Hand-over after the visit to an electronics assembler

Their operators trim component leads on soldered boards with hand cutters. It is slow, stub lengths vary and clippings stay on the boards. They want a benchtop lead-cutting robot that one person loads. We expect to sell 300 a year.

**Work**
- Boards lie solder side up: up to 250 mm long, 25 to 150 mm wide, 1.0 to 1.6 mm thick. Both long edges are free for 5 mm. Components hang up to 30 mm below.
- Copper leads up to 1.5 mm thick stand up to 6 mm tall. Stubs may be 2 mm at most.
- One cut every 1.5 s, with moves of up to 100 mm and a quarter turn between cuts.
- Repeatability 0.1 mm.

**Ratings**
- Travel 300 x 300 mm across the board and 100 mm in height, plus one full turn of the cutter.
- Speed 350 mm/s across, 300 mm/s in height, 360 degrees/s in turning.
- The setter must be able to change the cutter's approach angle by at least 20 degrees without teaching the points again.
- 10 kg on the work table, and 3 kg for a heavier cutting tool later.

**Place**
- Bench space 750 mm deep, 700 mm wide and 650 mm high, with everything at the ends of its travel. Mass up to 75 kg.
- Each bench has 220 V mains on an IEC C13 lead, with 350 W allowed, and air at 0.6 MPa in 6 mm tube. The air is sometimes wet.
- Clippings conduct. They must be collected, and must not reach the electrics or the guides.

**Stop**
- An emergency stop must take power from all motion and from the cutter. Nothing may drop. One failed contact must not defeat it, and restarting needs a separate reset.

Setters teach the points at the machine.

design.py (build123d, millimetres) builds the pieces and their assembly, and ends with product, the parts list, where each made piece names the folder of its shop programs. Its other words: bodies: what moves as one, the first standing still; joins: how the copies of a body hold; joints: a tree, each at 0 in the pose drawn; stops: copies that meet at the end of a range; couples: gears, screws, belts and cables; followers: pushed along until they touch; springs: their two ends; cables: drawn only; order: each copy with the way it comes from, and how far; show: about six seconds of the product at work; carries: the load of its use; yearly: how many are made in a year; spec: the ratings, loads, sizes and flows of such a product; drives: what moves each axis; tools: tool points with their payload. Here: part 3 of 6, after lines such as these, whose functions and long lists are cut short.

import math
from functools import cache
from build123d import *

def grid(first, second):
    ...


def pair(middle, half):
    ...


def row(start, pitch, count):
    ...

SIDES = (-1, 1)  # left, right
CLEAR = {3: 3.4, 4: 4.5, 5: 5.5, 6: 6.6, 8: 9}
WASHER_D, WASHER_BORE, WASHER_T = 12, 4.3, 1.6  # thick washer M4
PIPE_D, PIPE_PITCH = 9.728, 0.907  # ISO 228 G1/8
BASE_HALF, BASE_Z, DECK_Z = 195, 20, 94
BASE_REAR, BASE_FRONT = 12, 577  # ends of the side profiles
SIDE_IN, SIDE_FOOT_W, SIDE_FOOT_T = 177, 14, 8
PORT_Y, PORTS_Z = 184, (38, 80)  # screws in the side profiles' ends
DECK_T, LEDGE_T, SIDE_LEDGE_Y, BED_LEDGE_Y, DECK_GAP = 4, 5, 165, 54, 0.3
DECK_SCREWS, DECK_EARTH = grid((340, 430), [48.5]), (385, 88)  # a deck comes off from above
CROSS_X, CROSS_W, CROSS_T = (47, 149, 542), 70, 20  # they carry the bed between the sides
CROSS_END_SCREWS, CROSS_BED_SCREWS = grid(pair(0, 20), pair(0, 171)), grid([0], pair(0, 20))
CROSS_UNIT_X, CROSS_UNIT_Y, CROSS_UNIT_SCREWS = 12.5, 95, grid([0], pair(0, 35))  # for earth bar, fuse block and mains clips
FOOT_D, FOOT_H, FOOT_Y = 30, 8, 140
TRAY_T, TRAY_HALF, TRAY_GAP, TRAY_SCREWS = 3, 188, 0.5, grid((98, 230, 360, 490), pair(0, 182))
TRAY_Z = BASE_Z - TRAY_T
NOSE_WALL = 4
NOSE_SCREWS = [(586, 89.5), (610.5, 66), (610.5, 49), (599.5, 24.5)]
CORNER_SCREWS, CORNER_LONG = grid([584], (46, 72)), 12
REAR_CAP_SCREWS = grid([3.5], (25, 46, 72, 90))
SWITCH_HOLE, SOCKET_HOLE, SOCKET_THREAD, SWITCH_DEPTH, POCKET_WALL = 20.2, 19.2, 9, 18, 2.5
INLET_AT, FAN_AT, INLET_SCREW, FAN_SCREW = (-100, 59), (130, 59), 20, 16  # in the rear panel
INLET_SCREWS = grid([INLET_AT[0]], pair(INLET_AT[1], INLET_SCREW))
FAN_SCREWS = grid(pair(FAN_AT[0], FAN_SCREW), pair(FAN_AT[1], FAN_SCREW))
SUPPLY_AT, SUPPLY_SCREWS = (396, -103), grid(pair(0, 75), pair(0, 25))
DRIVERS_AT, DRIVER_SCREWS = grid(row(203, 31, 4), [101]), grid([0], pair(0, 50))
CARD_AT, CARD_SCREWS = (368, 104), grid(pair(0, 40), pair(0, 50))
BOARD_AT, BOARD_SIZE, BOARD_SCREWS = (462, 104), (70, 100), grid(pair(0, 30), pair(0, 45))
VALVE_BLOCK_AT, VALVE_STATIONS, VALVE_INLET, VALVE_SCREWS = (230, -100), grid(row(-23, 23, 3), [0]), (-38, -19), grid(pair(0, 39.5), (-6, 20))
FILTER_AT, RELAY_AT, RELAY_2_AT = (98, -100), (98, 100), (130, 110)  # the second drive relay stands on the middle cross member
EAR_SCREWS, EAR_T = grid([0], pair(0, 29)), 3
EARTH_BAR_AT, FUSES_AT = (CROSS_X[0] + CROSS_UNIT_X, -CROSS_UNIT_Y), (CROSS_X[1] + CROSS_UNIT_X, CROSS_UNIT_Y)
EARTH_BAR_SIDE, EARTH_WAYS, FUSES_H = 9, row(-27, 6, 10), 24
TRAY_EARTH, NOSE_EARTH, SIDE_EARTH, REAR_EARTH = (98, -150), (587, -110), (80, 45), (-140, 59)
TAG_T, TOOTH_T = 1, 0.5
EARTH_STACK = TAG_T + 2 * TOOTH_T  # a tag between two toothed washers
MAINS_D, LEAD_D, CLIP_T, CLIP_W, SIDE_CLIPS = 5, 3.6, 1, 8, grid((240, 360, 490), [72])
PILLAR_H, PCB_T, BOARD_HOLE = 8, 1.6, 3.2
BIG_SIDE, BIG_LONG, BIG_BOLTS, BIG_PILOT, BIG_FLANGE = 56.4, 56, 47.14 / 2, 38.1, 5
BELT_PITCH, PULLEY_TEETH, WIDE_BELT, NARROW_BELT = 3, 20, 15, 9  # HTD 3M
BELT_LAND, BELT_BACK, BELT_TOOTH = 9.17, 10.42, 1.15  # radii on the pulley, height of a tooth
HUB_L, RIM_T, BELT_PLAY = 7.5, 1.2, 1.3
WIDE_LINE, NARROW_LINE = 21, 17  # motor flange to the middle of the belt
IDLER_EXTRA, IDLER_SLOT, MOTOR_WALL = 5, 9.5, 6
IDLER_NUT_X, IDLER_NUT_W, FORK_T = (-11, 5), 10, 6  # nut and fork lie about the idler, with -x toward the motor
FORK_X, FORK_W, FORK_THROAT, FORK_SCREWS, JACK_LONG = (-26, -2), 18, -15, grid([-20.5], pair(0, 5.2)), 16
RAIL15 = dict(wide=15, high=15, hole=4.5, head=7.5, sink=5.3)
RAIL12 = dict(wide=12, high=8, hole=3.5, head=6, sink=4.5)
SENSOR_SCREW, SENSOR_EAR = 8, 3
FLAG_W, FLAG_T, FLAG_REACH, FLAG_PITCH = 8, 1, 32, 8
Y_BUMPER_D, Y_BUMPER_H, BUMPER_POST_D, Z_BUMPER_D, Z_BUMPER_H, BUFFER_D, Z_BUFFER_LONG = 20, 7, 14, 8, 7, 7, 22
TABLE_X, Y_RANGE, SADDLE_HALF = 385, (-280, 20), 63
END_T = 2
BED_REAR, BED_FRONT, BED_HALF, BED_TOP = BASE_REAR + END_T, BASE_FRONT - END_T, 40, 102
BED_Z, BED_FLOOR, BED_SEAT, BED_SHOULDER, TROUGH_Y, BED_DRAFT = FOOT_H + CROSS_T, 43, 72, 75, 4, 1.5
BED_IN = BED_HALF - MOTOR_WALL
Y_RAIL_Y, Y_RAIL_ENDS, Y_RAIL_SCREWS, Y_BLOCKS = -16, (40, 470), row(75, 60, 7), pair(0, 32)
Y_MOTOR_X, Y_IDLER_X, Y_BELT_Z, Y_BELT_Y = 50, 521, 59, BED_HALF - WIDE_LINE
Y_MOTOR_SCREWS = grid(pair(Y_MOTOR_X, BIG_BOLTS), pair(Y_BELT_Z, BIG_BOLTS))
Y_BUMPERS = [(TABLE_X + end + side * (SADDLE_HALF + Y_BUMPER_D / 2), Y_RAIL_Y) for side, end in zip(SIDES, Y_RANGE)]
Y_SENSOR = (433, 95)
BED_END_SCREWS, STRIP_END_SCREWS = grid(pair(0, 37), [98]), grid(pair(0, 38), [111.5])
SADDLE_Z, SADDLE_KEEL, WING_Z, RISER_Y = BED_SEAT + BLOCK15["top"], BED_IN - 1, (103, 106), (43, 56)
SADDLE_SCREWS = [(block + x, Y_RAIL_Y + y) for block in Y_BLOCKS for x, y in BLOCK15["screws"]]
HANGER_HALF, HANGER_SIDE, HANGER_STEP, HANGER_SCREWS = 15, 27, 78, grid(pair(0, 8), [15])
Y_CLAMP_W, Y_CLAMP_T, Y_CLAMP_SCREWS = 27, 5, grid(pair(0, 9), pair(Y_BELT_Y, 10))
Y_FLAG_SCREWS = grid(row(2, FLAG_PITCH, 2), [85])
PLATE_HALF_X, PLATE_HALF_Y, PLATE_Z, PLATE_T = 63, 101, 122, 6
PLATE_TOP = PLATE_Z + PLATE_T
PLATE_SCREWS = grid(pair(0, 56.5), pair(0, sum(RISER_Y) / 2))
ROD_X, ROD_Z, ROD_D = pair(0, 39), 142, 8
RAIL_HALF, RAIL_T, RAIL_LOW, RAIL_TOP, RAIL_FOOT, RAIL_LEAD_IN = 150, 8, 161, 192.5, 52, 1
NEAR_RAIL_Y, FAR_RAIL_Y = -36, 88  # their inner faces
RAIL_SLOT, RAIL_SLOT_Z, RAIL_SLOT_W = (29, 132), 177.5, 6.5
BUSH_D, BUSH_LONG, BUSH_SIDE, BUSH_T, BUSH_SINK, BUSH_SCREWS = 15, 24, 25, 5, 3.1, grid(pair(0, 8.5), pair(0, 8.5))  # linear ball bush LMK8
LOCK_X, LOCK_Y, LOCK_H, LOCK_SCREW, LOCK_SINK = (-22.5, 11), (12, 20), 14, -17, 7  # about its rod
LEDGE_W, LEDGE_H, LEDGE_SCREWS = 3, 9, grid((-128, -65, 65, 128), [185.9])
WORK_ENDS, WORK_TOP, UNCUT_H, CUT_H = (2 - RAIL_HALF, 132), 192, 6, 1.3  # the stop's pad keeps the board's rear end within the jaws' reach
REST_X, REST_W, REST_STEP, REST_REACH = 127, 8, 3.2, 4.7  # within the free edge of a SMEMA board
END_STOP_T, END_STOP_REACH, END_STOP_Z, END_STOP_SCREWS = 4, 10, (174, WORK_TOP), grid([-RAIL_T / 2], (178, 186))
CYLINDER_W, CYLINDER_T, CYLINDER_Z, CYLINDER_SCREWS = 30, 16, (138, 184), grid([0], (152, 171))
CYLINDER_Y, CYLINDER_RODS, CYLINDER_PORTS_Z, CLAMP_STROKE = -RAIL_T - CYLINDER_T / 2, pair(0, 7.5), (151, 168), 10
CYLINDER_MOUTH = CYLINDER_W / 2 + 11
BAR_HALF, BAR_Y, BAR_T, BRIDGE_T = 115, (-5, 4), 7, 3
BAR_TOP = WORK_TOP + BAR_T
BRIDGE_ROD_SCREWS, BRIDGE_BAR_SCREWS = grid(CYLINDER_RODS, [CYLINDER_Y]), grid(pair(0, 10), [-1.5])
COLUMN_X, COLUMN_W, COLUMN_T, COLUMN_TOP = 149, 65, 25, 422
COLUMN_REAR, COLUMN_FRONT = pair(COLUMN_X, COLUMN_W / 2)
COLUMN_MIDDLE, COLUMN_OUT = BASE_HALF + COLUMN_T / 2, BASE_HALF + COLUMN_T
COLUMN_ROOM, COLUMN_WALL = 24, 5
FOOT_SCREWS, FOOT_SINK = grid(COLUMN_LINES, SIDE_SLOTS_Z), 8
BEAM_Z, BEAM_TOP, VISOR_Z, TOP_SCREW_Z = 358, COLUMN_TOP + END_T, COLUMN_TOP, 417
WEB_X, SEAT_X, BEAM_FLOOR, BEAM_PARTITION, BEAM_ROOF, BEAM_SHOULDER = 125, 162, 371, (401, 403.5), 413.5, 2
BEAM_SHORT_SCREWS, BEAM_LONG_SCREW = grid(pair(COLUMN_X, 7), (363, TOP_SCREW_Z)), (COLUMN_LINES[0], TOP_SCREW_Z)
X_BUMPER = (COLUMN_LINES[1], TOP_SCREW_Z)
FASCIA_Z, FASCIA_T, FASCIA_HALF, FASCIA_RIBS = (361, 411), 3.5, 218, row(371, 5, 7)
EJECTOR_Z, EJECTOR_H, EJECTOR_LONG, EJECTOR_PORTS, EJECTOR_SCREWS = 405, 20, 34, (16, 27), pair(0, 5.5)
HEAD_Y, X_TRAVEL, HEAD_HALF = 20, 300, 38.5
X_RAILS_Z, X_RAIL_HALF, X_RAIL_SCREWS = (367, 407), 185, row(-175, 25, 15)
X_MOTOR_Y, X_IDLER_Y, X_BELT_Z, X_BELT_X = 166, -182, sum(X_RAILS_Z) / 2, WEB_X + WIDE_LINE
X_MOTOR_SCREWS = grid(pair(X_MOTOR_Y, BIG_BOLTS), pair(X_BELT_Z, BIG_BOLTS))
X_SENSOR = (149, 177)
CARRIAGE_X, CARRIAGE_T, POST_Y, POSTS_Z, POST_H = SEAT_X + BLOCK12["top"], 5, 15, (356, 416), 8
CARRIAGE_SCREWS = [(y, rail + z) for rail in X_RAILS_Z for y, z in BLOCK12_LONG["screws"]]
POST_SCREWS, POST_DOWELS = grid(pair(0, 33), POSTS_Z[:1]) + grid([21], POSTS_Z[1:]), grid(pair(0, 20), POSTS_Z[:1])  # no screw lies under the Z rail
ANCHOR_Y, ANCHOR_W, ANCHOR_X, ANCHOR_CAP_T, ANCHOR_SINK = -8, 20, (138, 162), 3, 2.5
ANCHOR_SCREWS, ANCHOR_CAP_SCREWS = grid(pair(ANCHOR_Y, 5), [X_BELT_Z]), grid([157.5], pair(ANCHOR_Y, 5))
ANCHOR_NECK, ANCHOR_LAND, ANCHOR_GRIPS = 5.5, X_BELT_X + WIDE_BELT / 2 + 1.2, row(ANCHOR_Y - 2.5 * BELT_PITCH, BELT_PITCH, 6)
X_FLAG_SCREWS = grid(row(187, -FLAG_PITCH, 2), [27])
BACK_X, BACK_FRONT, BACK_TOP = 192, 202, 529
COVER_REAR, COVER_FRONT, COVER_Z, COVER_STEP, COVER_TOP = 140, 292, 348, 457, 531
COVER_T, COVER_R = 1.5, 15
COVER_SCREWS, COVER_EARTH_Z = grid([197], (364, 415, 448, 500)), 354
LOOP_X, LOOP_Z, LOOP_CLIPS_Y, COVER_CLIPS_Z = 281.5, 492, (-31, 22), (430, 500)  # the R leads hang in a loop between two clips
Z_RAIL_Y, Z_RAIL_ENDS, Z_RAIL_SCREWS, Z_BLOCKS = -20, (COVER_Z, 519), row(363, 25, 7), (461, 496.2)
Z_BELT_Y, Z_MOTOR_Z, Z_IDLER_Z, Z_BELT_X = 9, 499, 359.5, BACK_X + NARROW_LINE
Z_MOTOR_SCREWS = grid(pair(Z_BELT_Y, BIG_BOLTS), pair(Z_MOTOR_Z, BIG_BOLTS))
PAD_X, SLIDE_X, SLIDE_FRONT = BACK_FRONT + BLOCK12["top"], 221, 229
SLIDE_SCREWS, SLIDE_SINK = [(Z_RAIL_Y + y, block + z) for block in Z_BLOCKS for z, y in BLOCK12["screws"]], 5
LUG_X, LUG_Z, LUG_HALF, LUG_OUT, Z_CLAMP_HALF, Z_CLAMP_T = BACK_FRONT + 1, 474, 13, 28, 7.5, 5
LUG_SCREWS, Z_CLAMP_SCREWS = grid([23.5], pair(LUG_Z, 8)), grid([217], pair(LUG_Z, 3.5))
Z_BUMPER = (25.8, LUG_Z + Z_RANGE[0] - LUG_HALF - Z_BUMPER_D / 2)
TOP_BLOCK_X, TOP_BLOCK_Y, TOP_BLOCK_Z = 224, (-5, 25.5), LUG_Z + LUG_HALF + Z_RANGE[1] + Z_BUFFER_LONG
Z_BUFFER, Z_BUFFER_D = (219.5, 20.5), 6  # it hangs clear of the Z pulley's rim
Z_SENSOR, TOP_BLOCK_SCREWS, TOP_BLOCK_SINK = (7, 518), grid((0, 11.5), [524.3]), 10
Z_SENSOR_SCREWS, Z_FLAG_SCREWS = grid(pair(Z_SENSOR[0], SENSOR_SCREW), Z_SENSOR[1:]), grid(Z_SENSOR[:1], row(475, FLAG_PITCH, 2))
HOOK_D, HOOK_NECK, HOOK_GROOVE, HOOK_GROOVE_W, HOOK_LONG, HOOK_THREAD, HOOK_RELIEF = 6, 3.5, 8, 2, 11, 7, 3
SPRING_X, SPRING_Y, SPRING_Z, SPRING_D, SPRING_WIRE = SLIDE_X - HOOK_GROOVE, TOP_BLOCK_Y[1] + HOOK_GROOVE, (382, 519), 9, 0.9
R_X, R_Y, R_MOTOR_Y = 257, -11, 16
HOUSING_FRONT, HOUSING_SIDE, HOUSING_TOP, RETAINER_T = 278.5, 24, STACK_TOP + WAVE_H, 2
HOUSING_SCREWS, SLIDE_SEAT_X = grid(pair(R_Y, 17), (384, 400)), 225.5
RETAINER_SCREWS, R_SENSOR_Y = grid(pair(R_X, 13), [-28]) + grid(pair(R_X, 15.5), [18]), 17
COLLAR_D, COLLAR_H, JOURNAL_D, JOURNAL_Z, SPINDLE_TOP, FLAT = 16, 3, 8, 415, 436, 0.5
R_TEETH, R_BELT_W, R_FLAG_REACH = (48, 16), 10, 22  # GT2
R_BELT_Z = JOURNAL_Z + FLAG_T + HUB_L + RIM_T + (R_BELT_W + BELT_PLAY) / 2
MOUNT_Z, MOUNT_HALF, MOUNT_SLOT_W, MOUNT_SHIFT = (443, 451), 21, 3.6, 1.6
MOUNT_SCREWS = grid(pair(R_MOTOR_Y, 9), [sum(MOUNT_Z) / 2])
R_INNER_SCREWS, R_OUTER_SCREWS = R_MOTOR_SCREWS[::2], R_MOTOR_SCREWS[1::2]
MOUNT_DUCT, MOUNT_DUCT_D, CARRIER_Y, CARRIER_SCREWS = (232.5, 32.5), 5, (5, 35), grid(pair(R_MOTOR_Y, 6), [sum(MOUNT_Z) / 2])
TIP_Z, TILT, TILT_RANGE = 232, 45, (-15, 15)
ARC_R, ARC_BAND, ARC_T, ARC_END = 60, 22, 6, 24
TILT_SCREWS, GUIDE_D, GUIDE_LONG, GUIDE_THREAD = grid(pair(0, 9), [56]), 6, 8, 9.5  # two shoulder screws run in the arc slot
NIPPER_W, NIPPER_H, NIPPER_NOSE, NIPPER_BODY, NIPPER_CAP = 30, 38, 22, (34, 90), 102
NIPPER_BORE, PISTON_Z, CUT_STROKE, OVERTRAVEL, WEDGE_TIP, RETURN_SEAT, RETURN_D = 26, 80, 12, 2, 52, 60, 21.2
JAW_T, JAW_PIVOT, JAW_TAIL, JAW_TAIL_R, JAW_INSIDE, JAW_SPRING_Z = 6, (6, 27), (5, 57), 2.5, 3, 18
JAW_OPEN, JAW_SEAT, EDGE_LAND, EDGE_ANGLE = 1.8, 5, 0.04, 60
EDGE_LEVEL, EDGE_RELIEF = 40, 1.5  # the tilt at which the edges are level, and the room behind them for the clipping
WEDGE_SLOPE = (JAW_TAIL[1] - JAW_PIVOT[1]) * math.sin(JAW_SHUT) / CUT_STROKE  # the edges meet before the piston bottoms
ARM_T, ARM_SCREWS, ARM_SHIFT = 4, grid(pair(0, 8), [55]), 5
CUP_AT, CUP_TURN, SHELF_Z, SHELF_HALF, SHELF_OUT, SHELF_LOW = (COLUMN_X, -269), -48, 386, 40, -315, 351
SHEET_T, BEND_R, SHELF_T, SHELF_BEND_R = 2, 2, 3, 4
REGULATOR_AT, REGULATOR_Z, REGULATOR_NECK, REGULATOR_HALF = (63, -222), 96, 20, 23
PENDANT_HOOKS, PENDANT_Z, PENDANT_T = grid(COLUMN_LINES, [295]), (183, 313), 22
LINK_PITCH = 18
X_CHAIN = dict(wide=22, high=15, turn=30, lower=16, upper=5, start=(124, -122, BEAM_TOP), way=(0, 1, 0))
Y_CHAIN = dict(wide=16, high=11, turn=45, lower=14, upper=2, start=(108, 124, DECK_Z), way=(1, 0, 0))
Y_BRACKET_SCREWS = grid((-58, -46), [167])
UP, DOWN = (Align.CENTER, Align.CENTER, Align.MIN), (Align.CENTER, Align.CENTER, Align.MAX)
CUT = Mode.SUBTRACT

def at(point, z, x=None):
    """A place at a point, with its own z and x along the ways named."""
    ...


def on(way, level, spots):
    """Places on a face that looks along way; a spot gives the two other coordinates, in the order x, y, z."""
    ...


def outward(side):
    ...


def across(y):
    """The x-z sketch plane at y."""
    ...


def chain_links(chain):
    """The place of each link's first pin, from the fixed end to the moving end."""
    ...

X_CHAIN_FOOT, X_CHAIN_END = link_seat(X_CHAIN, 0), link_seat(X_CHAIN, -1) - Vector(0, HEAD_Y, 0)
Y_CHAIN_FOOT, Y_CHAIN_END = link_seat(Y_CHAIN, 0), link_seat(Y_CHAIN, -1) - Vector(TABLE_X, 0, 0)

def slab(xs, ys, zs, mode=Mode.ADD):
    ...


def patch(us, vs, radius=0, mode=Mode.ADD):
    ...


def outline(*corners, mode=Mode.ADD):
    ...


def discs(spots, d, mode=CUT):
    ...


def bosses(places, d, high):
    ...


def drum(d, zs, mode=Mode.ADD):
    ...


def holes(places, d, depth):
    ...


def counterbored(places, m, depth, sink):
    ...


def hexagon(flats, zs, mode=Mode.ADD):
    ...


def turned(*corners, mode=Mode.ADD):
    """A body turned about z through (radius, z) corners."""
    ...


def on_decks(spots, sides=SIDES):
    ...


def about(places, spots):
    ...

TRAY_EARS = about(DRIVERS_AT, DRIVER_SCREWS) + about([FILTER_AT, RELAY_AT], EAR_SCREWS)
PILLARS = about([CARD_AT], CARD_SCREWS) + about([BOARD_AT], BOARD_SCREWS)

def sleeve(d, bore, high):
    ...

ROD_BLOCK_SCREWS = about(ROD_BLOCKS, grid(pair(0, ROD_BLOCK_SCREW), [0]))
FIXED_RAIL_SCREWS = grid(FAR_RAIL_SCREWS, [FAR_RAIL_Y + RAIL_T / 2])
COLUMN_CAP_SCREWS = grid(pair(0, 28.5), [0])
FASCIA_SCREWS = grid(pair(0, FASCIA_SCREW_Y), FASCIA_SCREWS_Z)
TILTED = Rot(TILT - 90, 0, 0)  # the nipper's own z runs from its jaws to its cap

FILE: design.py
def rail_section(size, play=0.0, mode=Mode.ADD):
    w, h = size["wide"] / 2 + play, size["high"]
    flank = [(w, 0), (w, 0.45 * h), (w - 1, 0.58 * h), (w - 1, 0.68 * h), (w, 0.8 * h), (w, h + play)]
    outline(*flank, *[(-y, z) for y, z in flank[::-1]], mode=mode)


def guide_rail(size, ends, screws):
    with BuildPart() as rail:
        with BuildSketch(Plane.YZ.offset(ends[0])):
            rail_section(size)
        extrude(amount=ends[1] - ends[0])
        places = on("+z", size["high"], grid(screws, [0]))
        holes(places, size["hole"], size["high"])
        holes(places, size["head"], size["sink"])
    return rail.part


def guide_block(size):
    with BuildPart() as block:
        slab(pair(0, size["steel"] / 2), pair(0, size["wide"] / 2), (size["gap"], size["top"]))
        slab(pair(0, size["long"] / 2), pair(0, size["wide"] / 2 - 0.4), (size["gap"], size["top"] - 0.6))  # end caps with wipers
        with BuildSketch(Plane.YZ):
            rail_section(size["rail"], 0.03)
        extrude(amount=size["long"], both=True, mode=CUT)
        holes(on("+z", size["top"], size["screws"]), size["thread"], size["deep"])
    return block.part


def make_home_switch():
    with BuildPart() as switch:
        slab(pair(0, SENSOR_SCREW + 4), pair(0, 4), (0, SENSOR_EAR))
        slab(pair(0, 4), (-4, 13), (0, 13))
        slab(pair(0, 4), (4, 13), (4, 9), CUT)
        holes(on("+z", SENSOR_EAR, grid(pair(0, SENSOR_SCREW), [0])), CLEAR[3], SENSOR_EAR)
    return switch.part


def chain_link(chain, end=False):
    """Inner cheeks with pins at x = 0, outer cheeks with eyes one pitch on; an end link is open on top."""
    half, r = chain["wide"] / 2, chain["high"] / 2
    free, bar = r * math.tan(math.radians(chain["turn"] + 3)), r * math.tan(math.radians(chain["turn"] / 2 + 3))
    with BuildPart() as link:
        with BuildSketch(across(half)):
            patch((free, LINK_PITCH), pair(0, r))
            discs([(LINK_PITCH, 0)], 2 * r, Mode.ADD)
            discs([(0, 0)], 2 * r + 0.4)
            discs([(LINK_PITCH, 0)], 4.2)
        extrude(amount=1.4)
        holes(on("+y", half - 1.2, [(LINK_PITCH, 0)]), 2 * r + 4, 1)
        with BuildSketch(across(half - 1.4)):
            patch((0, LINK_PITCH - free), pair(0, r))
            discs([(0, 0)], 2 * r, Mode.ADD)
            discs([(LINK_PITCH, 0)], 2 * r + 0.4)
        extrude(amount=1.2)
        bosses(on("+y", half - 1.4, [(0, 0)]), 4, 1.4)
        for z in (-r, r)[: 1 if end else 2]:
            zs = (z, z - math.copysign(1.2, z))
            slab((bar, LINK_PITCH - bar), (0, half - 2.8), zs)
            slab((free, LINK_PITCH - free), (0, half - 2), zs)
        mirror(about=Plane.XZ)
        if end:
            holes(on("-z", -r, [(LINK_PITCH / 2, 0)]), CLEAR[3], r)
    return link.part


# Bought air parts

PISTON_LOW = CYLINDER_Z[1] - 8 - CLAMP_STROKE - 6


def make_clamp_cylinder():
    with BuildPart() as body:
        slab(pair(0, CYLINDER_W / 2), pair(CYLINDER_Y, CYLINDER_T / 2), CYLINDER_Z)
        for x in pair(0, CYLINDER_W / 2 - 3):
            slab(pair(x, 0.6), pair(-RAIL_T - CYLINDER_T, 1.5), CYLINDER_Z, CUT)  # switch grooves
        rods = grid(CYLINDER_RODS, [CYLINDER_Y])
        holes(on("+z", CYLINDER_Z[1], rods), 6.05, 8)
        holes(on("+z", CYLINDER_Z[1] - 8, rods), 8.05, CLAMP_STROKE + 8)
        counterbored(on("-y", -RAIL_T - CYLINDER_T, CYLINDER_SCREWS), 3, CYLINDER_T, 3)
        ports = on("+x", CYLINDER_W / 2, grid([CYLINDER_Y], CYLINDER_PORTS_Z))
        bosses(ports, 8, 8)
        bosses(ports, 6.5, CYLINDER_MOUTH - CYLINDER_W / 2)
        holes(on("+x", CYLINDER_MOUTH, grid([CYLINDER_Y], CYLINDER_PORTS_Z)), 4, 10)
    return body.part


def make_clamp_rods():
    with BuildPart() as rods:
        slab(pair(0, 11.5), pair(CYLINDER_Y, 6), (BAR_TOP - 7, BAR_TOP))
        feet = on("+z", PISTON_LOW, BRIDGE_ROD_SCREWS)
        bosses(feet, 6, BAR_TOP - PISTON_LOW)
        bosses(feet, 8, 6)
        holes(on("+z", BAR_TOP, BRIDGE_ROD_SCREWS), 3, 6)
    return rods.part


def make_nipper_body():
    low, high = NIPPER_BODY
    with BuildPart() as body:
        slab(pair(0, NIPPER_W / 2), pair(0, NIPPER_H / 2), (NIPPER_NOSE, high))
        chamfer(body.edges().filter_by(Axis.Z), 5)
        with BuildSketch(Plane.YZ):
            for side in SIDES:
                outline((side * 8, NIPPER_NOSE), (side * NIPPER_H / 2, NIPPER_NOSE), (side * NIPPER_H / 2, low))
        extrude(amount=NIPPER_W, both=True, mode=CUT)
        drum(NIPPER_BORE, (PISTON_Z - CUT_STROKE - OVERTRAVEL, high), CUT)
        drum(RETURN_D + 0.4, (RETURN_SEAT, high), CUT)
        slab(pair(0, 12), pair(0, JAW_T / 2 + 0.05), (NIPPER_NOSE, PISTON_Z), CUT)
        bosses(on("+y", -JAW_T, grid(pair(0, JAW_PIVOT[0]), JAW_PIVOT[1:])), 4, 2 * JAW_T)
        holes(on("+x", NIPPER_W / 2, ARM_SCREWS), 3, 8)
        holes(on("-x", -NIPPER_W / 2, TILT_SCREWS), 5, 9)
    return body.part


def make_nipper_cap():
    with BuildPart() as cap:
        drum(NIPPER_W + 1, (NIPPER_BODY[1], NIPPER_CAP))
        chamfer(cap.edges().sort_by(Axis.Z)[-1], 2)
        drum(NIPPER_BORE, (PISTON_Z + 6, NIPPER_BODY[1]))
        hexagon(11, (NIPPER_CAP, NIPPER_CAP + 5))
        drum(10, (NIPPER_CAP, NIPPER_CAP + 11))
        drum(4, (PISTON_Z, NIPPER_CAP + 11), CUT)
    return cap.part


def make_nipper_piston():
    at_tail = JAW_TAIL[0] - JAW_TAIL_R * math.hypot(1, WEDGE_SLOPE)
    tip, root = (at_tail + (z - JAW_TAIL[1]) * WEDGE_SLOPE for z in (WEDGE_TIP, PISTON_Z))
    with BuildPart() as piston:
        drum(NIPPER_BORE - 0.08, (PISTON_Z, PISTON_Z + 6))
        with BuildSketch(Plane.XZ):
            outline((-tip, WEDGE_TIP), (tip, WEDGE_TIP), (root, PISTON_Z), (-root, PISTON_Z))
        extrude(amount=JAW_T / 2, both=True)
    return piston.part


def jaw(side):
    """Its cutting edge runs along its flat underside."""
    x, z = JAW_TAIL
    lean = math.radians(EDGE_LEVEL)
    tip, end = Vector(side * JAW_OPEN, 0, 0), Vector(side * 1.13, 10 * math.tan(lean), 10)
    shape = [(JAW_OPEN, 0), (4.5, 0), (10.5, 16), (10.5, 34), (x + 2, z), (x - 1.5, z), (JAW_INSIDE, 34), (JAW_INSIDE, 12), (1.13, 10)]
    bevel = [(EDGE_LAND, 0), (EDGE_LAND, -1), (12, -1), (12, EDGE_RELIEF), (EDGE_LAND + EDGE_RELIEF * math.tan(math.radians(EDGE_ANGLE)), EDGE_RELIEF)]
    with BuildPart() as half:
        with BuildSketch(Plane.XZ):
            outline(*[(side * u, v) for u, v in shape])
            discs([(side * x, z)], 2 * JAW_TAIL_R, Mode.ADD)
            discs([(side * JAW_PIVOT[0], JAW_PIVOT[1])], 4.05)
        extrude(amount=JAW_T / 2, both=True)
        with BuildSketch(Plane(tip, x_dir=(0, -math.cos(lean), math.sin(lean)), z_dir=end - tip).offset(-3)):  # the bevel above the cutting edge
            outline(*[(u, side * v) for u, v in bevel])
        extrude(amount=14, mode=CUT)
        with BuildSketch(Plane.YZ):  # the nose is ground back in front, and flat underneath
            outline((-0.3, 0), (-JAW_T, 0), (-JAW_T, JAW_T))
            outline((0, 0), (JAW_T, 0), (JAW_T, JAW_T / math.tan(lean)))
        extrude(amount=NIPPER_W, both=True, mode=CUT)
        holes(on("-x" if side > 0 else "+x", side * JAW_INSIDE, [(0, JAW_SPRING_Z)]), 4.3, JAW_SEAT - JAW_INSIDE)  # the spring's seat
    return half.part


CUP_THREAD, CUP_PORT = (68, 18), (42, 34)


def make_cup_lid():
    reach, z = CUP_PORT
    with BuildPart() as lid:
        turned((0, 0), (39, 0), (39, 4), (40, 4), (40, 6), (39.5, 6), (39.5, 23), (38, 25), (30, 26), (27, 44), (25, 46), (0, 46))
        with BuildSketch(Plane.YZ):
            patch(pair(0, 10), (0, z))
            discs([(0, z)], 20, Mode.ADD)
        extrude(amount=reach, both=True)
        drum(CUP_THREAD[0], (0, CUP_THREAD[1]), CUT)
        drum(12, (0, z + 4), CUT)  # clean side: from the filter's core to the elbow
        holes(on("+x", reach, [(0, z)]), 8, reach)
        holes(on("-x", -reach, [(0, z)]), 8, 20)  # dirty side: from the hose down into the bowl
        holes(on("-z", 0, [(-24.5, 0)]), 6, z)
        holes(on("+x", reach, [(0, z)]) + on("-x", -reach, [(0, z)]), PIPE_D, 8)
    return lid.part


def make_cup_bowl():
    r, top = CUP_THREAD[0] / 2, CUP_THREAD[1]
    with BuildPart() as bowl:
        turned((0, -75), (22, -74), (27.5, -69), (30.5, 2), (r, 2), (r, top), (28, top), (28, 2), (25, -68), (21, -71.5), (0, -72.5))
        with PolarLocations(29.4, 12), Locations(Location((0, 0, -36), (0, 2.4, 0))):
            Box(2.4, 2, 66)
    return bowl.part


def make_cup_filter():
    with BuildPart() as cartridge:
        drum(41, (-66, CUP_THREAD[1]))
        drum(14, (-60, CUP_THREAD[1]), CUT)
    return cartridge.part


ELBOW_OUT, ELBOW_DOWN = 9, 16


def make_hose_fitting():
    with BuildPart() as fitting:
        drum(PIPE_D, (-6, 0))
        hexagon(13, (0, 4))
        drum(13, (0, ELBOW_DOWN))
        drum(6, (-6, ELBOW_DOWN), CUT)
    return fitting.part


def make_air_elbow():
    """Its thread points to -z, its tube leaves along +x."""
    with BuildPart() as elbow:
        drum(PIPE_D, (-6, 0))
        hexagon(12, (0, 3))
        drum(11, (0, ELBOW_OUT + 6))
        fillet(elbow.edges().sort_by(Axis.Z)[-1], 3)
        bosses(on("+x", 0, [(0, ELBOW_OUT)]), 10, ELBOW_DOWN)
        bosses(on("-x", ELBOW_DOWN, [(0, ELBOW_OUT)]), 12, 2)
        drum(4, (-6, ELBOW_OUT), CUT)
        holes(on("+x", ELBOW_DOWN, [(0, ELBOW_OUT)]), 6, ELBOW_DOWN + 2.5)
    return elbow.part


PORT_DROP, PORT_HALF = 15, 15  # the regulator's ports, from its bracket and its axis


def make_regulator():
    with BuildPart() as body:
        drum(19, (0, 31))
        fillet(body.edges().sort_by(Axis.Z)[-1], 2.5)
        with Locations((0, 0, 10)), PolarLocations(10, 10):
            Cylinder(1.2, 22, align=UP, mode=CUT)
        drum(REGULATOR_NECK, (0, 8))
        drum(27, (-7, 0))
        with BuildSketch(Plane.XY.offset(-7)):
            RectangleRounded(2 * PORT_HALF, 27, 7)
        extrude(amount=-21)
        for side in SIDES:
            holes(on("+x" if side > 0 else "-x", side * PORT_HALF, [(0, -PORT_DROP)]), PIPE_D, 8)
        holes(on("+x", PORT_HALF, [(0, -PORT_DROP)]), 4, 2 * PORT_HALF)
    return body.part


def make_regulator_bowl():
    with BuildPart() as bowl:
        turned((10.5, -28), (12, -28), (11.5, -52), (8, -58), (3.5, -59), (3.5, -66), (0, -66), (0, -57), (7, -56.5), (10, -51.5))
    return bowl.part


def make_regulator_nut():
    with BuildPart() as ring:
        add(sleeve(26, REGULATOR_NECK, 5))
        with PolarLocations(13.3, 16):
            Cylinder(0.9, 10, mode=CUT)
    return ring.part


def make_gauge():
    with BuildPart() as gauge:
        turned((0, 0), (5, 0), (5, 5), (13.5, 6), (13.5, 23), (11.5, 23), (11.5, 20), (1.2, 20), (1.2, 22), (0, 22))
        slab((-9, 3), pair(0, 0.4), (21.4, 22))  # pointer
    return gauge.part


def make_gauge_dial():
    with BuildPart() as dial:
        add(sleeve(23, 2.4, 1))
        with Locations((0, 0, 1)), PolarLocations(9.5, 11, -45, 297):
            Box(2.5, 0.4, 0.6, mode=CUT)
    return dial.part


VALVE_H = 25


def make_valve_block():
    with BuildPart() as block:
        slab(pair(0, 44), pair(0, 26), (0, VALVE_H))
        for x, _ in VALVE_STATIONS:
            slab(pair(x, 8.5), (26, 54), (1, VALVE_H - 1))  # coil and plug
        bosses(on("+z", VALVE_H, [VALVE_INLET, *VALVE_STATIONS, (VALVE_STATIONS[2][0], 21)]), 9, 8)
        slab(pair(VALVE_STATIONS[2][0], 8.5), (-54, -26), (1, VALVE_H - 1))  # the clamp valve's second coil
        bosses(on("-y", -26, [(-12, VALVE_H / 2)]), 12, 16)  # silencer on the common exhaust
        holes(on("+z", VALVE_H, VALVE_SCREWS), CLEAR[3], VALVE_H)
    return block.part


BRANCH_LONG, BRANCH_HALF = 22, 3.9


def make_air_branch():
    mouths = on("+z", BRANCH_LONG, grid(pair(0, BRANCH_HALF), [0]))
    with BuildPart() as branch:
        drum(4, (-10, 4))
        with BuildSketch(Plane.XY.offset(4)):
            SlotCenterToCenter(2 * BRANCH_HALF, 8)
        extrude(amount=BRANCH_LONG - 4)
        holes(mouths, 4, BRANCH_LONG - 6)
        slab(pair(0, BRANCH_HALF), pair(0, 1.5), (6, 9), CUT)
        drum(2.5, (-10, 7), CUT)
    return branch.part


def eared_case(wide, long, high, screws, m=3):
    with BuildPart() as case:
        Box(wide, long, high, align=UP)
        chamfer(case.edges().group_by(Axis.Z)[-1], 1)
        Box(wide, 2 * screws[1][1] + 9, EAR_T, align=UP)
        holes(on("+z", EAR_T, screws), CLEAR[m], EAR_T)
    return case.part


DRIVER_H, FILTER_H, RELAY_H = 42, 26, 32


def make_driver():
    with BuildPart() as driver:
        add(eared_case(25, 88, DRIVER_H - 8, DRIVER_SCREWS))
        with Locations((-12.5, 0, EAR_T)), GridLocations(1, 7, 1, 11):
            Box(10, 4, DRIVER_H, align=UP, mode=CUT)  # heat sink
        for y in (-28, 0, 28):
            slab((0, 10), pair(y, 12), (0, DRIVER_H))  # plugs: motor, supply, signals
    return driver.part


def make_ejector():
    with BuildPart() as ejector:
        Box(EJECTOR_H, 18, EJECTOR_LONG, align=UP)
        chamfer(ejector.edges().filter_by(Axis.Z), 1)
        bosses(on("+x", EJECTOR_H / 2, grid([0], EJECTOR_PORTS)), 9, 6)
        counterbored(on("+z", EJECTOR_LONG, grid(EJECTOR_SCREWS, [0])), 3, EJECTOR_LONG, 9)
        bosses(on("-y", -9, [(0, 20)]), 15, 22)  # muffler
    return ejector.part


# Bought electric parts

SUPPLY_SIZE = (215, 115, 30)


def make_supply():
    long, wide, high = SUPPLY_SIZE
    with BuildPart() as supply:
        Box(long, wide, high, align=UP)
        slab((-long / 2, 17 - long / 2), pair(0, wide / 2 - 2), (16, high), CUT)
        bosses(on("+z", 16, grid([8 - long / 2], row(-38, 9.5, 9))), 6, 2)  # terminals
        holes(on("+z", high, [(55, 0)]), 58, 1)  # its own fan
        holes(on("-z", 0, SUPPLY_SCREWS), 4, 4.5)
    return supply.part


def make_earth_bar():
    with BuildPart() as bar:
        Box(EARTH_BAR_SIDE, 2 * CROSS_UNIT_SCREWS[1][1] + EARTH_BAR_SIDE, EARTH_BAR_SIDE, align=UP)
        holes(on("+x", EARTH_BAR_SIDE / 2, grid(EARTH_WAYS, [EARTH_BAR_SIDE / 2])), 3.5, EARTH_BAR_SIDE)
        bosses(on("+z", EARTH_BAR_SIDE, grid([0], EARTH_WAYS)), 5, 2.5)  # a clamping screw for each wire
        holes(on("+z", EARTH_BAR_SIDE, CROSS_UNIT_SCREWS), CLEAR[4], EARTH_BAR_SIDE)
    return bar.part


CARD_PLUG_H = 11


def make_motion_card():
    with BuildPart() as card:
        Box(90, 110, PCB_T, align=UP)
        holes(on("+z", PCB_T, CARD_SCREWS), 3.2, PCB_T)
        Box(20, 20, PCB_T + 2, align=UP)
        for side in SIDES:
            slab(pair(side * 39, 4), pair(0, 42), (0, CARD_PLUG_H))
            slab(pair(0, 30), pair(side * 49, 4), (0, CARD_PLUG_H))
    return card.part


def make_interface_board():
    with BuildPart() as board:
        Box(*BOARD_SIZE, PCB_T, align=UP)
        holes(on("+z", PCB_T, BOARD_SCREWS), BOARD_HOLE, PCB_T)
    return board.part


def make_inlet():  # IEC 60320 C14
    with BuildPart() as inlet:
        with BuildSketch():
            RectangleRounded(36, 2 * INLET_SCREW + 10, 6)
        extrude(amount=EAR_T)
        with BuildSketch():
            RectangleRounded(32.4, 27.4, 3.5)
        extrude(amount=-24)
        slab(pair(0, 12.2), (-5, 11.3), (-13, EAR_T), CUT)
        with Locations((-7, 1, -13), (7, 1, -13), (0, 5, -13)):
            Box(2, 4, 13, align=UP)
        holes(on("+z", EAR_T, grid([0], pair(0, INLET_SCREW))), CLEAR[3], EAR_T)
    return inlet.part


FAN_T = 10


def make_fan():
    with BuildPart() as fan:
        with BuildSketch():
            RectangleRounded(40, 40, 3)
            Circle(18.7, mode=CUT)
            Circle(10)
            with PolarLocations(14, 7):
                Rectangle(12, 1.2, rotation=25)
            discs(grid(pair(0, FAN_SCREW), pair(0, FAN_SCREW)), CLEAR[3])
        extrude(amount=FAN_T)
    return fan.part


def panel_barrel(d, long, hollow=0):
    with BuildPart() as barrel:
        turned((0, -long), (d / 2, -long), (d / 2, 0), (d / 2 + 1.2, 0), (d / 2 + 1.2, 0.8), (d / 2 - 0.5, 2), (d / 2 - 1.6, 2), (d / 2 - 1.6, 1), (d / 2 - 2.2, 1), (d / 2 - 2.2, 2 - hollow), (0, 2 - hollow))
    return barrel.part


def make_pendant_socket():
    with BuildPart() as socket:
        add(panel_barrel(19, SOCKET_THREAD, 6))
        drum(12, (-SWITCH_DEPTH, -SOCKET_THREAD))
    return socket.part


def make_power_switch():
    r = SWITCH_HOLE / 2 - 0.1
    with BuildPart() as switch:
        turned((0, -SWITCH_DEPTH), (r, -SWITCH_DEPTH), (r, -7), (r + 0.4, -POCKET_WALL), (r, -POCKET_WALL), (r, 0), (11.5, 0), (11, 2), (0, 2))
        with Locations(Rot(0, 12, 0)):
            Cylinder(8, 4, align=UP)  # the rocker
    return switch.part


STOP_DEPTH = 24


def make_stop_body():
    with BuildPart() as body:
        drum(27, (0, 5))
        drum(16, (-11, 8))
        drum(14.5, (-STOP_DEPTH, 0))  # two closed contacts
    return body.part


def make_stop_head():
    with BuildPart() as head:
        drum(30, (8, 16))
        fillet(head.edges().sort_by(Axis.Z)[-1], 4)
        drum(12, (15.4, 16), CUT)
    return head.part


PENDANT_BACK, KEYHOLE_DROP = HOOK_GROOVE - 0.8, 7


def pendant_outline(inset):
    low, high = PENDANT_Z
    patch(pair(COLUMN_X, 38 - inset), (high - 66 + inset, high - inset), 7)
    patch(pair(COLUMN_X, 30 - inset), (low + inset, high - 20), 7)


def make_pendant():
    back = COLUMN_OUT + PENDANT_BACK
    with BuildPart() as case:
        with BuildSketch(across(back)):
            pendant_outline(0)
        extrude(amount=4 - PENDANT_T)
        fillet(case.edges().group_by(Axis.Y)[0], 2)
        for wide, start, depth in ((HOOK_NECK + 0.2, 0, 1.6), (HOOK_D + 0.6, 1.6, 3)):  # keyholes
            with BuildSketch(across(back + start)), Locations(*about(PENDANT_HOOKS, [(0, -KEYHOLE_DROP / 2 - 0.1)])):
                SlotCenterToCenter(KEYHOLE_DROP, wide, rotation=90)
            extrude(amount=-depth, mode=CUT)
        holes(on("-y", back, about(PENDANT_HOOKS, [(0, -KEYHOLE_DROP)])), HOOK_D + 0.4, 2)
    return case.part


def make_pendant_face():
    with BuildPart() as face:
        with BuildSketch(across(COLUMN_OUT + PENDANT_BACK + PENDANT_T)):
            pendant_outline(1)
        extrude(amount=4)
        with BuildSketch(across(COLUMN_OUT + PENDANT_BACK + PENDANT_T)):  # screen and keys
            patch(pair(COLUMN_X, 31), (PENDANT_Z[1] - 52, PENDANT_Z[1] - 10))
            with Locations((COLUMN_X, PENDANT_Z[0] + 37)), GridLocations(10, 9, 5, 6):
                Rectangle(8, 6)
        extrude(amount=0.6, mode=CUT)
    return face.part

# The work: a board, solder side up

WORK_Y = (NEAR_RAIL_Y, FAR_RAIL_Y)


def make_work_board():
    with BuildPart() as board:
        slab(WORK_ENDS, WORK_Y, (WORK_TOP - PCB_T, WORK_TOP))
    return board.part


def make_work_leads():
    groups = [(x, y) for i, x in enumerate(row(-128, 26, 10)) for k, y in enumerate(row(-18, 22, 5)) if (i + 2 * k) % 3]
    with BuildPart() as leads:
        with Locations(*on("+z", WORK_TOP, about(groups, grid(row(0, 7.5, 3), [0])))):
            Cone(1.3, 0.4, 1.2, align=UP)
            Cylinder(0.4, UNCUT_H, align=UP)
    return leads.part


def make_work_parts():
    under = WORK_TOP - PCB_T
    with BuildPart() as parts:
        slab((WORK_ENDS[1] - 34, WORK_ENDS[1] - 1), (-12, 22), (under - 28, under))
        bosses(on("-z", under, [(-128, 50), (-128, 10), (-50, 0), (70, 5)]), 24, 24)
    return parts.part


# Places

TABLE, HEAD = Pos(TABLE_X, 0, 0), Pos(0, HEAD_Y, 0)
RAILS = [TABLE * Pos(0, NEAR_RAIL_Y, 0), TABLE * Pos(0, FAR_RAIL_Y, 0) * Rot(0, 0, 180)]
SPINDLE = HEAD * Pos(R_X, R_Y, 0)
TOOL = SPINDLE * Pos(0, 0, TIP_Z)
NIPPER = TOOL * TILTED
CUP = Pos(*CUP_AT, SHELF_Z) * Rot(0, 0, CUP_TURN)
REGULATOR = Pos(*REGULATOR_AT, REGULATOR_Z)
EJECTOR = at((COLUMN_REAR, -COLUMN_MIDDLE, EJECTOR_Z), "-x", "-z")
GAUGE = REGULATOR * at((0, -13.5, -PORT_DROP), "-y", "+x")
CUP_ELBOW, CUP_INLET = CUP * at((CUP_PORT[0], 0, CUP_PORT[1]), "+x", "-z"), CUP * at((-CUP_PORT[0], 0, CUP_PORT[1]), "-x", "+z")
AIR_ELBOWS = [REGULATOR * at((side * PORT_HALF, 0, -PORT_DROP), (side, 0, 0), "-z") for side in SIDES]
MOTORS = [at((Y_MOTOR_X, BED_HALF, Y_BELT_Z), "-y", "+x"), at((WEB_X, X_MOTOR_Y, X_BELT_Z), "+x", "-y"), HEAD * at((BACK_X, Z_BELT_Y, Z_MOTOR_Z), "+x", "-z")]
SPANS = [Y_IDLER_X - Y_MOTOR_X, X_MOTOR_Y - X_IDLER_Y, Z_MOTOR_Z - Z_IDLER_Z]
BELTS = [motor * Pos(0, 0, line) for motor, line in zip(MOTORS, (WIDE_LINE, WIDE_LINE, NARROW_LINE))]
IDLERS = [belt * Pos(span, 0, 0) for belt, span in zip(BELTS, SPANS)]
FORKS = [motor * at((span, 0, 0), "-z", "+x") for motor, span in zip(MOTORS, SPANS)]
R_MOTOR = HEAD * at((R_X, R_MOTOR_Y, MOUNT_Z[1]), "-z", "-y")
R_BELT = SPINDLE * Pos(0, 0, R_BELT_Z)
PULLEY_LINES = [*BELTS, R_MOTOR * Pos(0, 0, MOUNT_Z[1] - R_BELT_Z), R_BELT]
PULLEYS = [line * Pos(0, 0, -HUB_L - RIM_T - (belt + BELT_PLAY) / 2) for line, belt in zip(PULLEY_LINES, (WIDE_BELT, WIDE_BELT, NARROW_BELT, R_BELT_W, R_BELT_W))]
SWITCHES = [
    at((Y_SENSOR[0], BED_IN, Y_SENSOR[1]), "-y", "-x"),
    at((*X_SENSOR, BEAM_Z), "-z", "+y"),
    HEAD * at((TOP_BLOCK_X, *Z_SENSOR), "+x", "-y"),
    HEAD * at((R_X, R_SENSOR_Y, HOUSING_TOP + RETAINER_T), "+z", "-x"),
]
FLAGS = [
    TABLE * at((Y_FLAG_SCREWS[0][0], HANGER_SIDE, Y_FLAG_SCREWS[0][1]), "+y", "+x"),
    HEAD * at((*X_FLAG_SCREWS[0], POSTS_Z[0] - POST_H / 2), "-z", "-x"),
    HEAD * at((SLIDE_FRONT, *Z_FLAG_SCREWS[0]), "+x", "+z"),
]
BUSHES = [RAILS[0] * at((x, -RAIL_T, ROD_Z), "-y", "+x") for x in ROD_X]
LOCKS = [RAILS[0] * at((x, 0, ROD_Z), (0, 0, side), (side, 0, 0)) for side, x in zip(SIDES, ROD_X)]
TILT_SEATS = [NIPPER * place for place in on("-x", -NIPPER_W / 2 - ARC_T, TILT_SCREWS)]
COLUMN_CAPS = [Pos(COLUMN_X, side * COLUMN_MIDDLE, COLUMN_TOP) for side in SIDES]
STUDS = on("-z", DECK_Z, on_decks([DECK_EARTH])) + on("+z", TRAY_Z, [TRAY_EARTH]) + on("+z", BASE_Z, [NOSE_EARTH])
# The seats of the earth tags: both decks, tray, front panel, both sides, rear panel
EARTHS = [stud * Pos(0, 0, wall) for stud, wall in zip(STUDS, (DECK_T, DECK_T, TRAY_T, NOSE_WALL))]
EARTHS += on("+y", -SIDE_IN, [SIDE_EARTH]) + on("-y", SIDE_IN, [SIDE_EARTH]) + on("+x", BASE_REAR, [REAR_EARTH])
EARTH_BAR_SEATS = on("+z", BED_Z + EARTH_BAR_SIDE, about([EARTH_BAR_AT], CROSS_UNIT_SCREWS))
MAINS_CLIPS = [at((x, -SIDE_IN, z), "+y", "-z") for x, z in SIDE_CLIPS]
MAINS_CLIPS += [Pos(x, y, BED_Z) for x, y in about(grid([CROSS_X[2] + CROSS_UNIT_X], pair(0, CROSS_UNIT_Y)), CROSS_UNIT_SCREWS)]
LOOP_CLIPS = [HEAD * at((LOOP_X, y, LOOP_Z), "+x", "+y") for y in LOOP_CLIPS_Y]
COVER_EARTH = HEAD * at((COVER_FRONT - COVER_T, 0, COVER_EARTH_Z), "-x")
CHAIN_NUTS = [frame * at(end, "-z") * Pos(0, 0, thick) for frame, end, thick in ((HEAD, X_CHAIN_END, SHELF_T), (TABLE, Y_CHAIN_END, SHEET_T))]
BRANCHES = [RAILS[1] * at((CYLINDER_MOUTH, CYLINDER_Y, z), "+x", "+z") for z in CYLINDER_PORTS_Z]
HOOKS = [HEAD * at((SLIDE_X, SPRING_Y, SPRING_Z[0]), "-x"), HEAD * at((SPRING_X, TOP_BLOCK_Y[1], SPRING_Z[1]), "+y"), *on("+y", COLUMN_OUT, PENDANT_HOOKS)]
X_LINKS, Y_LINKS = chain_links(X_CHAIN), chain_links(Y_CHAIN)
FLIP = Rot(180, 0, 0)
HANDS = list(zip(("left", "right"), SIDES))


def within(frame, places):
    return [frame * place for place in places]


def both_sides(half, spots):
    return [place for side in SIDES for place in on(outward(side), side * half, spots)]


def switch_screws(k):
    return within(SWITCHES[k], on("+z", SENSOR_EAR, grid(pair(0, SENSOR_SCREW), [0])))


def flag_screws(k):
    return within(FLAGS[k], on("+z", FLAG_T, grid((0, FLAG_PITCH), [0])))


def pulley_screw(k, bore):
    return [PULLEYS[k] * at((bore / 2 - FLAT + 4, 0, HUB_L / 2), "+x")]


# Every screw by its job: kind, thread, length and places. Toothed washers lock those of the earth; medium thread locker all others but the settings.
SCREWS = {
    "cross members": ("Countersunk", 5, 30, on("-z", FOOT_H, about(grid(CROSS_X, [0]), CROSS_END_SCREWS + CROSS_BED_SCREWS))),
    "tray": ("Button", 4, 10, on("-z", TRAY_Z, TRAY_SCREWS)),
    "supply": ("Button", 4, 6, on("-z", TRAY_Z, about([SUPPLY_AT], SUPPLY_SCREWS))),
    "tray units": ("Button", 3, 6, on("+z", BASE_Z + EAR_T, TRAY_EARS)),
    "valves": ("Cap", 3, 30, on("+z", BASE_Z + VALVE_H, about([VALVE_BLOCK_AT], VALVE_SCREWS))),
    "boards": ("Button", 3, 6, on("+z", BASE_Z + PILLAR_H + PCB_T, PILLARS)),
    **{f"earth {k}": ("Button", 4, 8, [EARTHS[k] * Pos(0, 0, EARTH_STACK)]) for k in range(len(STUDS), len(EARTHS))},
    "earth bar": ("Button", 4, 16, [seat * Pos(0, 0, TOOTH_T) for seat in EARTH_BAR_SEATS]),
    "fuse block": ("Button", 4, 10, on("+z", BED_Z + EAR_T, about([FUSES_AT], CROSS_UNIT_SCREWS))),
    "second relay": ("Button", 3, 8, on("+z", BED_Z + EAR_T, about([RELAY_2_AT], EAR_SCREWS))),
    "mains clips": ("Button", 4, 8, [clip * Pos(0, 0, 2 * CLIP_T) for clip in MAINS_CLIPS]),
    **{f"loop clip {k}": ("Button", 3, 5, [clip * Pos(0, 0, 2 * CLIP_T)]) for k, clip in enumerate(LOOP_CLIPS)},
    **{f"{axis} fork": ("Countersunk", 3, 12, within(fork, on("+z", FORK_T, FORK_SCREWS))) for axis, fork in zip("yxz", FORKS)},
    **{f"{axis} jack": ("Set", 3, JACK_LONG, [fork * at((IDLER_NUT_X[0] - JACK_LONG, 0, FORK_T / 2), "-x")]) for axis, fork in zip("yxz", FORKS)},
    **{f"deck {k}": ("Countersunk", 4, 10, on("+z", DECK_Z, on_decks(DECK_SCREWS, [side]))) for k, side in enumerate(SIDES)},
    "rear panel": ("Cap", 4, 16, on("-x", 4.5, grid(pair(0, PORT_Y), PORTS_Z))),
    "corner blocks": ("Cap", 4, 16, on("+x", BASE_FRONT + CORNER_LONG - 4.5, grid(pair(0, PORT_Y), PORTS_Z))),
    "corner caps": ("Button", 3, 6, both_sides(BASE_HALF, NOSE_SCREWS + CORNER_SCREWS + REAR_CAP_SCREWS)),
    "inlet": ("Button", 3, 10, on("-x", -EAR_T, INLET_SCREWS)),
    "fan": ("Cap", 3, 16, on("+x", BASE_REAR + FAN_T, FAN_SCREWS)),
    "y rail": ("Cap", 4, 20, on("+z", BED_SEAT + RAIL15["high"] - RAIL15["sink"], grid(Y_RAIL_SCREWS, [Y_RAIL_Y]))),
    "y motor": ("Cap", 4, 12, on("+y", BED_HALF + BIG_FLANGE, Y_MOTOR_SCREWS)),
    "y pulley": ("Set", 4, 4, pulley_screw(0, 8)),
    "y idler": ("Button", 5, 40, [IDLERS[0] * Pos(0, 0, (WIDE_BELT + IDLER_EXTRA) / 2)]),
    "y bumpers": ("Button", 6, 45, on("+z", SADDLE_Z + Y_BUMPER_H, Y_BUMPERS)),
    "y switch": ("Button", 3, 8, switch_screws(0)),
    "y flag": ("Button", 3, 6, flag_screws(0)),
    "saddle": ("Countersunk", 4, 10, within(TABLE, on("+z", WING_Z[1], SADDLE_SCREWS))),
    "hanger": ("Countersunk", 4, 12, within(TABLE, on("+z", WING_Z[1], HANGER_SCREWS))),
    "y clamp": ("Button", 3, 10, within(TABLE, on("-z", Y_BELT_Z + BELT_LAND - Y_CLAMP_T, Y_CLAMP_SCREWS))),
    "strip ends": ("Button", 3, 8, on("-x", BASE_REAR, BED_END_SCREWS + STRIP_END_SCREWS) + on("+x", BASE_FRONT, BED_END_SCREWS + STRIP_END_SCREWS)),
    "fixture plate": ("Countersunk", 4, 16, within(TABLE, on("+z", PLATE_TOP, PLATE_SCREWS))),
    "rod blocks": ("Cap", 3, 8, within(TABLE, on("-z", PLATE_Z + BUSH_SINK, ROD_BLOCK_SCREWS))),
    "fixed rail": ("Countersunk", 4, 16, within(TABLE, on("-z", PLATE_Z, FIXED_RAIL_SCREWS))),
    "rods": ("Countersunk", 4, 16, within(TABLE, on("-y", -PLATE_HALF_Y, grid(ROD_X, [ROD_Z])) + on("+y", FAR_RAIL_Y + RAIL_T, grid(ROD_X, [ROD_Z])))),
    "bushes": ("Cap", 3, 8, [bush * place for bush in BUSHES for place in on("+z", BUSH_T - BUSH_SINK, BUSH_SCREWS)]),
    "board stop": ("Countersunk", 3, 10, within(RAILS[0], on("-x", -RAIL_HALF - END_STOP_T, END_STOP_SCREWS))),
    "lock blocks": ("Cap", 4, 20, [lock * at((LOCK_SCREW, LOCK_Y[1] - LOCK_SINK, 0), "+y") for lock in LOCKS]),
    **{f"ledge {k}": ("Countersunk", 3, 10, within(RAILS[k], on("+y", LEDGE_W, LEDGE_SCREWS))) for k in (0, 1)},
    **{f"board rest {k}": ("Button", 4, 14, within(RAILS[k], on("-y", -RAIL_T - WASHER_T, [(-SIDES[k] * REST_X, RAIL_SLOT_Z)]))) for k in (0, 1)},
    **{f"cylinder {k}": ("Cap", 3, 20, within(RAILS[k], on("-y", 3 - RAIL_T - CYLINDER_T, CYLINDER_SCREWS))) for k in (0, 1)},
    **{f"bridge {k}": ("Countersunk", 3, 8, within(RAILS[k], on("+z", BAR_TOP + BRIDGE_T, BRIDGE_ROD_SCREWS + BRIDGE_BAR_SCREWS))) for k in (0, 1)},
    "table bracket": ("Button", 3, 8, within(TABLE, on("+y", FAR_RAIL_Y + RAIL_T + SHEET_T, Y_BRACKET_SCREWS))),
    "table chain foot": ("Button", 3, 5, [at(Y_CHAIN_FOOT, "+z") * Pos(0, 0, 1.2)]),
    "table chain end": ("Button", 3, 6, [TABLE * at(Y_CHAIN_END, "+z") * Pos(0, 0, 1.2)]),
    **{f"{hand} foot": ("Cap", 5, 30, on(outward(side), side * (COLUMN_OUT - FOOT_SINK), FOOT_SCREWS)) for hand, side in HANDS},
    **{f"{hand} beam": ("Cap", 4, 12, on(outward(side), side * (BASE_HALF + COLUMN_WALL), BEAM_SHORT_SCREWS)) for hand, side in HANDS},
    **{f"{hand} corner": ("Cap", 4, 30, on(outward(side), side * (COLUMN_OUT - 4), [BEAM_LONG_SCREW, X_BUMPER])) for hand, side in HANDS},
    "column caps": ("Button", 3, 8, [cap * place for cap in COLUMN_CAPS for place in on("+z", END_T, COLUMN_CAP_SCREWS)]),
    "beam cover": ("Button", 3, 10, on("+x", COLUMN_FRONT + FASCIA_T, FASCIA_SCREWS)),
    "x rails": ("Cap", 3, 8, on("+x", SEAT_X + RAIL12["high"] - RAIL12["sink"], grid(X_RAIL_SCREWS, X_RAILS_Z))),
    "x motor": ("Cap", 4, 12, on("-x", WEB_X - BIG_FLANGE, X_MOTOR_SCREWS)),
    "x pulley": ("Set", 4, 4, pulley_screw(1, 8)),
    "x idler": ("Button", 5, 40, [IDLERS[1] * Pos(0, 0, (WIDE_BELT + IDLER_EXTRA) / 2)]),
    "x switch": ("Button", 3, 8, switch_screws(1)),
    "x flag": ("Button", 3, 5, flag_screws(1)),
    "x carriage": ("Countersunk", 3, 8, within(HEAD, on("+x", CARRIAGE_X + CARRIAGE_T, CARRIAGE_SCREWS))),
    "anchor": ("Countersunk", 3, 10, within(HEAD, on("+x", CARRIAGE_X + CARRIAGE_T, ANCHOR_SCREWS))),
    "anchor cap": ("Cap", 3, 16, within(HEAD, on("-z", X_BELT_Z - ANCHOR_NECK + ANCHOR_SINK, ANCHOR_CAP_SCREWS))),
    "back plate": ("Cap", 4, 16, within(HEAD, on("+x", BACK_FRONT - 4.5, POST_SCREWS))),
    "z rail": ("Cap", 3, 12, within(HEAD, on("+x", BACK_FRONT + RAIL12["high"] - RAIL12["sink"], grid([Z_RAIL_Y], Z_RAIL_SCREWS)))),
    "z motor": ("Cap", 4, 12, within(HEAD, on("-x", BACK_X - BIG_FLANGE, Z_MOTOR_SCREWS))),
    "z pulley": ("Set", 4, 4, pulley_screw(2, 8)),
    "z idler": ("Button", 5, 30, [IDLERS[2] * Pos(0, 0, (NARROW_BELT + IDLER_EXTRA) / 2)]),
    "z bumper": ("Cap", 4, 12, within(HEAD, on("-x", BACK_X + 4.5, [Z_BUMPER]))),
    "z buffer": ("Cap", 3, 20, within(HEAD, on("+z", BACK_TOP - 4.5, [Z_BUFFER]))),
    "top block": ("Cap", 4, 20, within(HEAD, on("+x", TOP_BLOCK_X - TOP_BLOCK_SINK, TOP_BLOCK_SCREWS))),
    "z switch": ("Button", 3, 8, switch_screws(2)),
    "z flag": ("Button", 3, 6, flag_screws(2)),
    "slide": ("Cap", 3, 12, within(HEAD, on("+x", SLIDE_FRONT - SLIDE_SINK, SLIDE_SCREWS))),
    "z lug": ("Countersunk", 3, 16, within(HEAD, on("+x", SLIDE_FRONT, LUG_SCREWS))),
    "z clamp": ("Countersunk", 3, 12, within(HEAD, on("+y", LUG_OUT, Z_CLAMP_SCREWS))),
    "r unit": ("Cap", 4, 12, within(HEAD, on("-x", SLIDE_SEAT_X, HOUSING_SCREWS + MOUNT_SCREWS))),
    "retainer": ("Button", 3, 8, within(HEAD, on("+z", HOUSING_TOP + RETAINER_T, RETAINER_SCREWS))),
    "r switch": ("Button", 3, 10, switch_screws(3)),
    "r motor": ("Cap", 3, 12, within(HEAD, on("-z", MOUNT_Z[0], R_INNER_SCREWS))),
    "r belt": ("Cap", 3, 12, within(HEAD, on("-z", MOUNT_Z[0], R_OUTER_SCREWS))),
    "lead carrier": ("Countersunk", 3, 8, within(HEAD, on("+x", LOOP_X, CARRIER_SCREWS))),
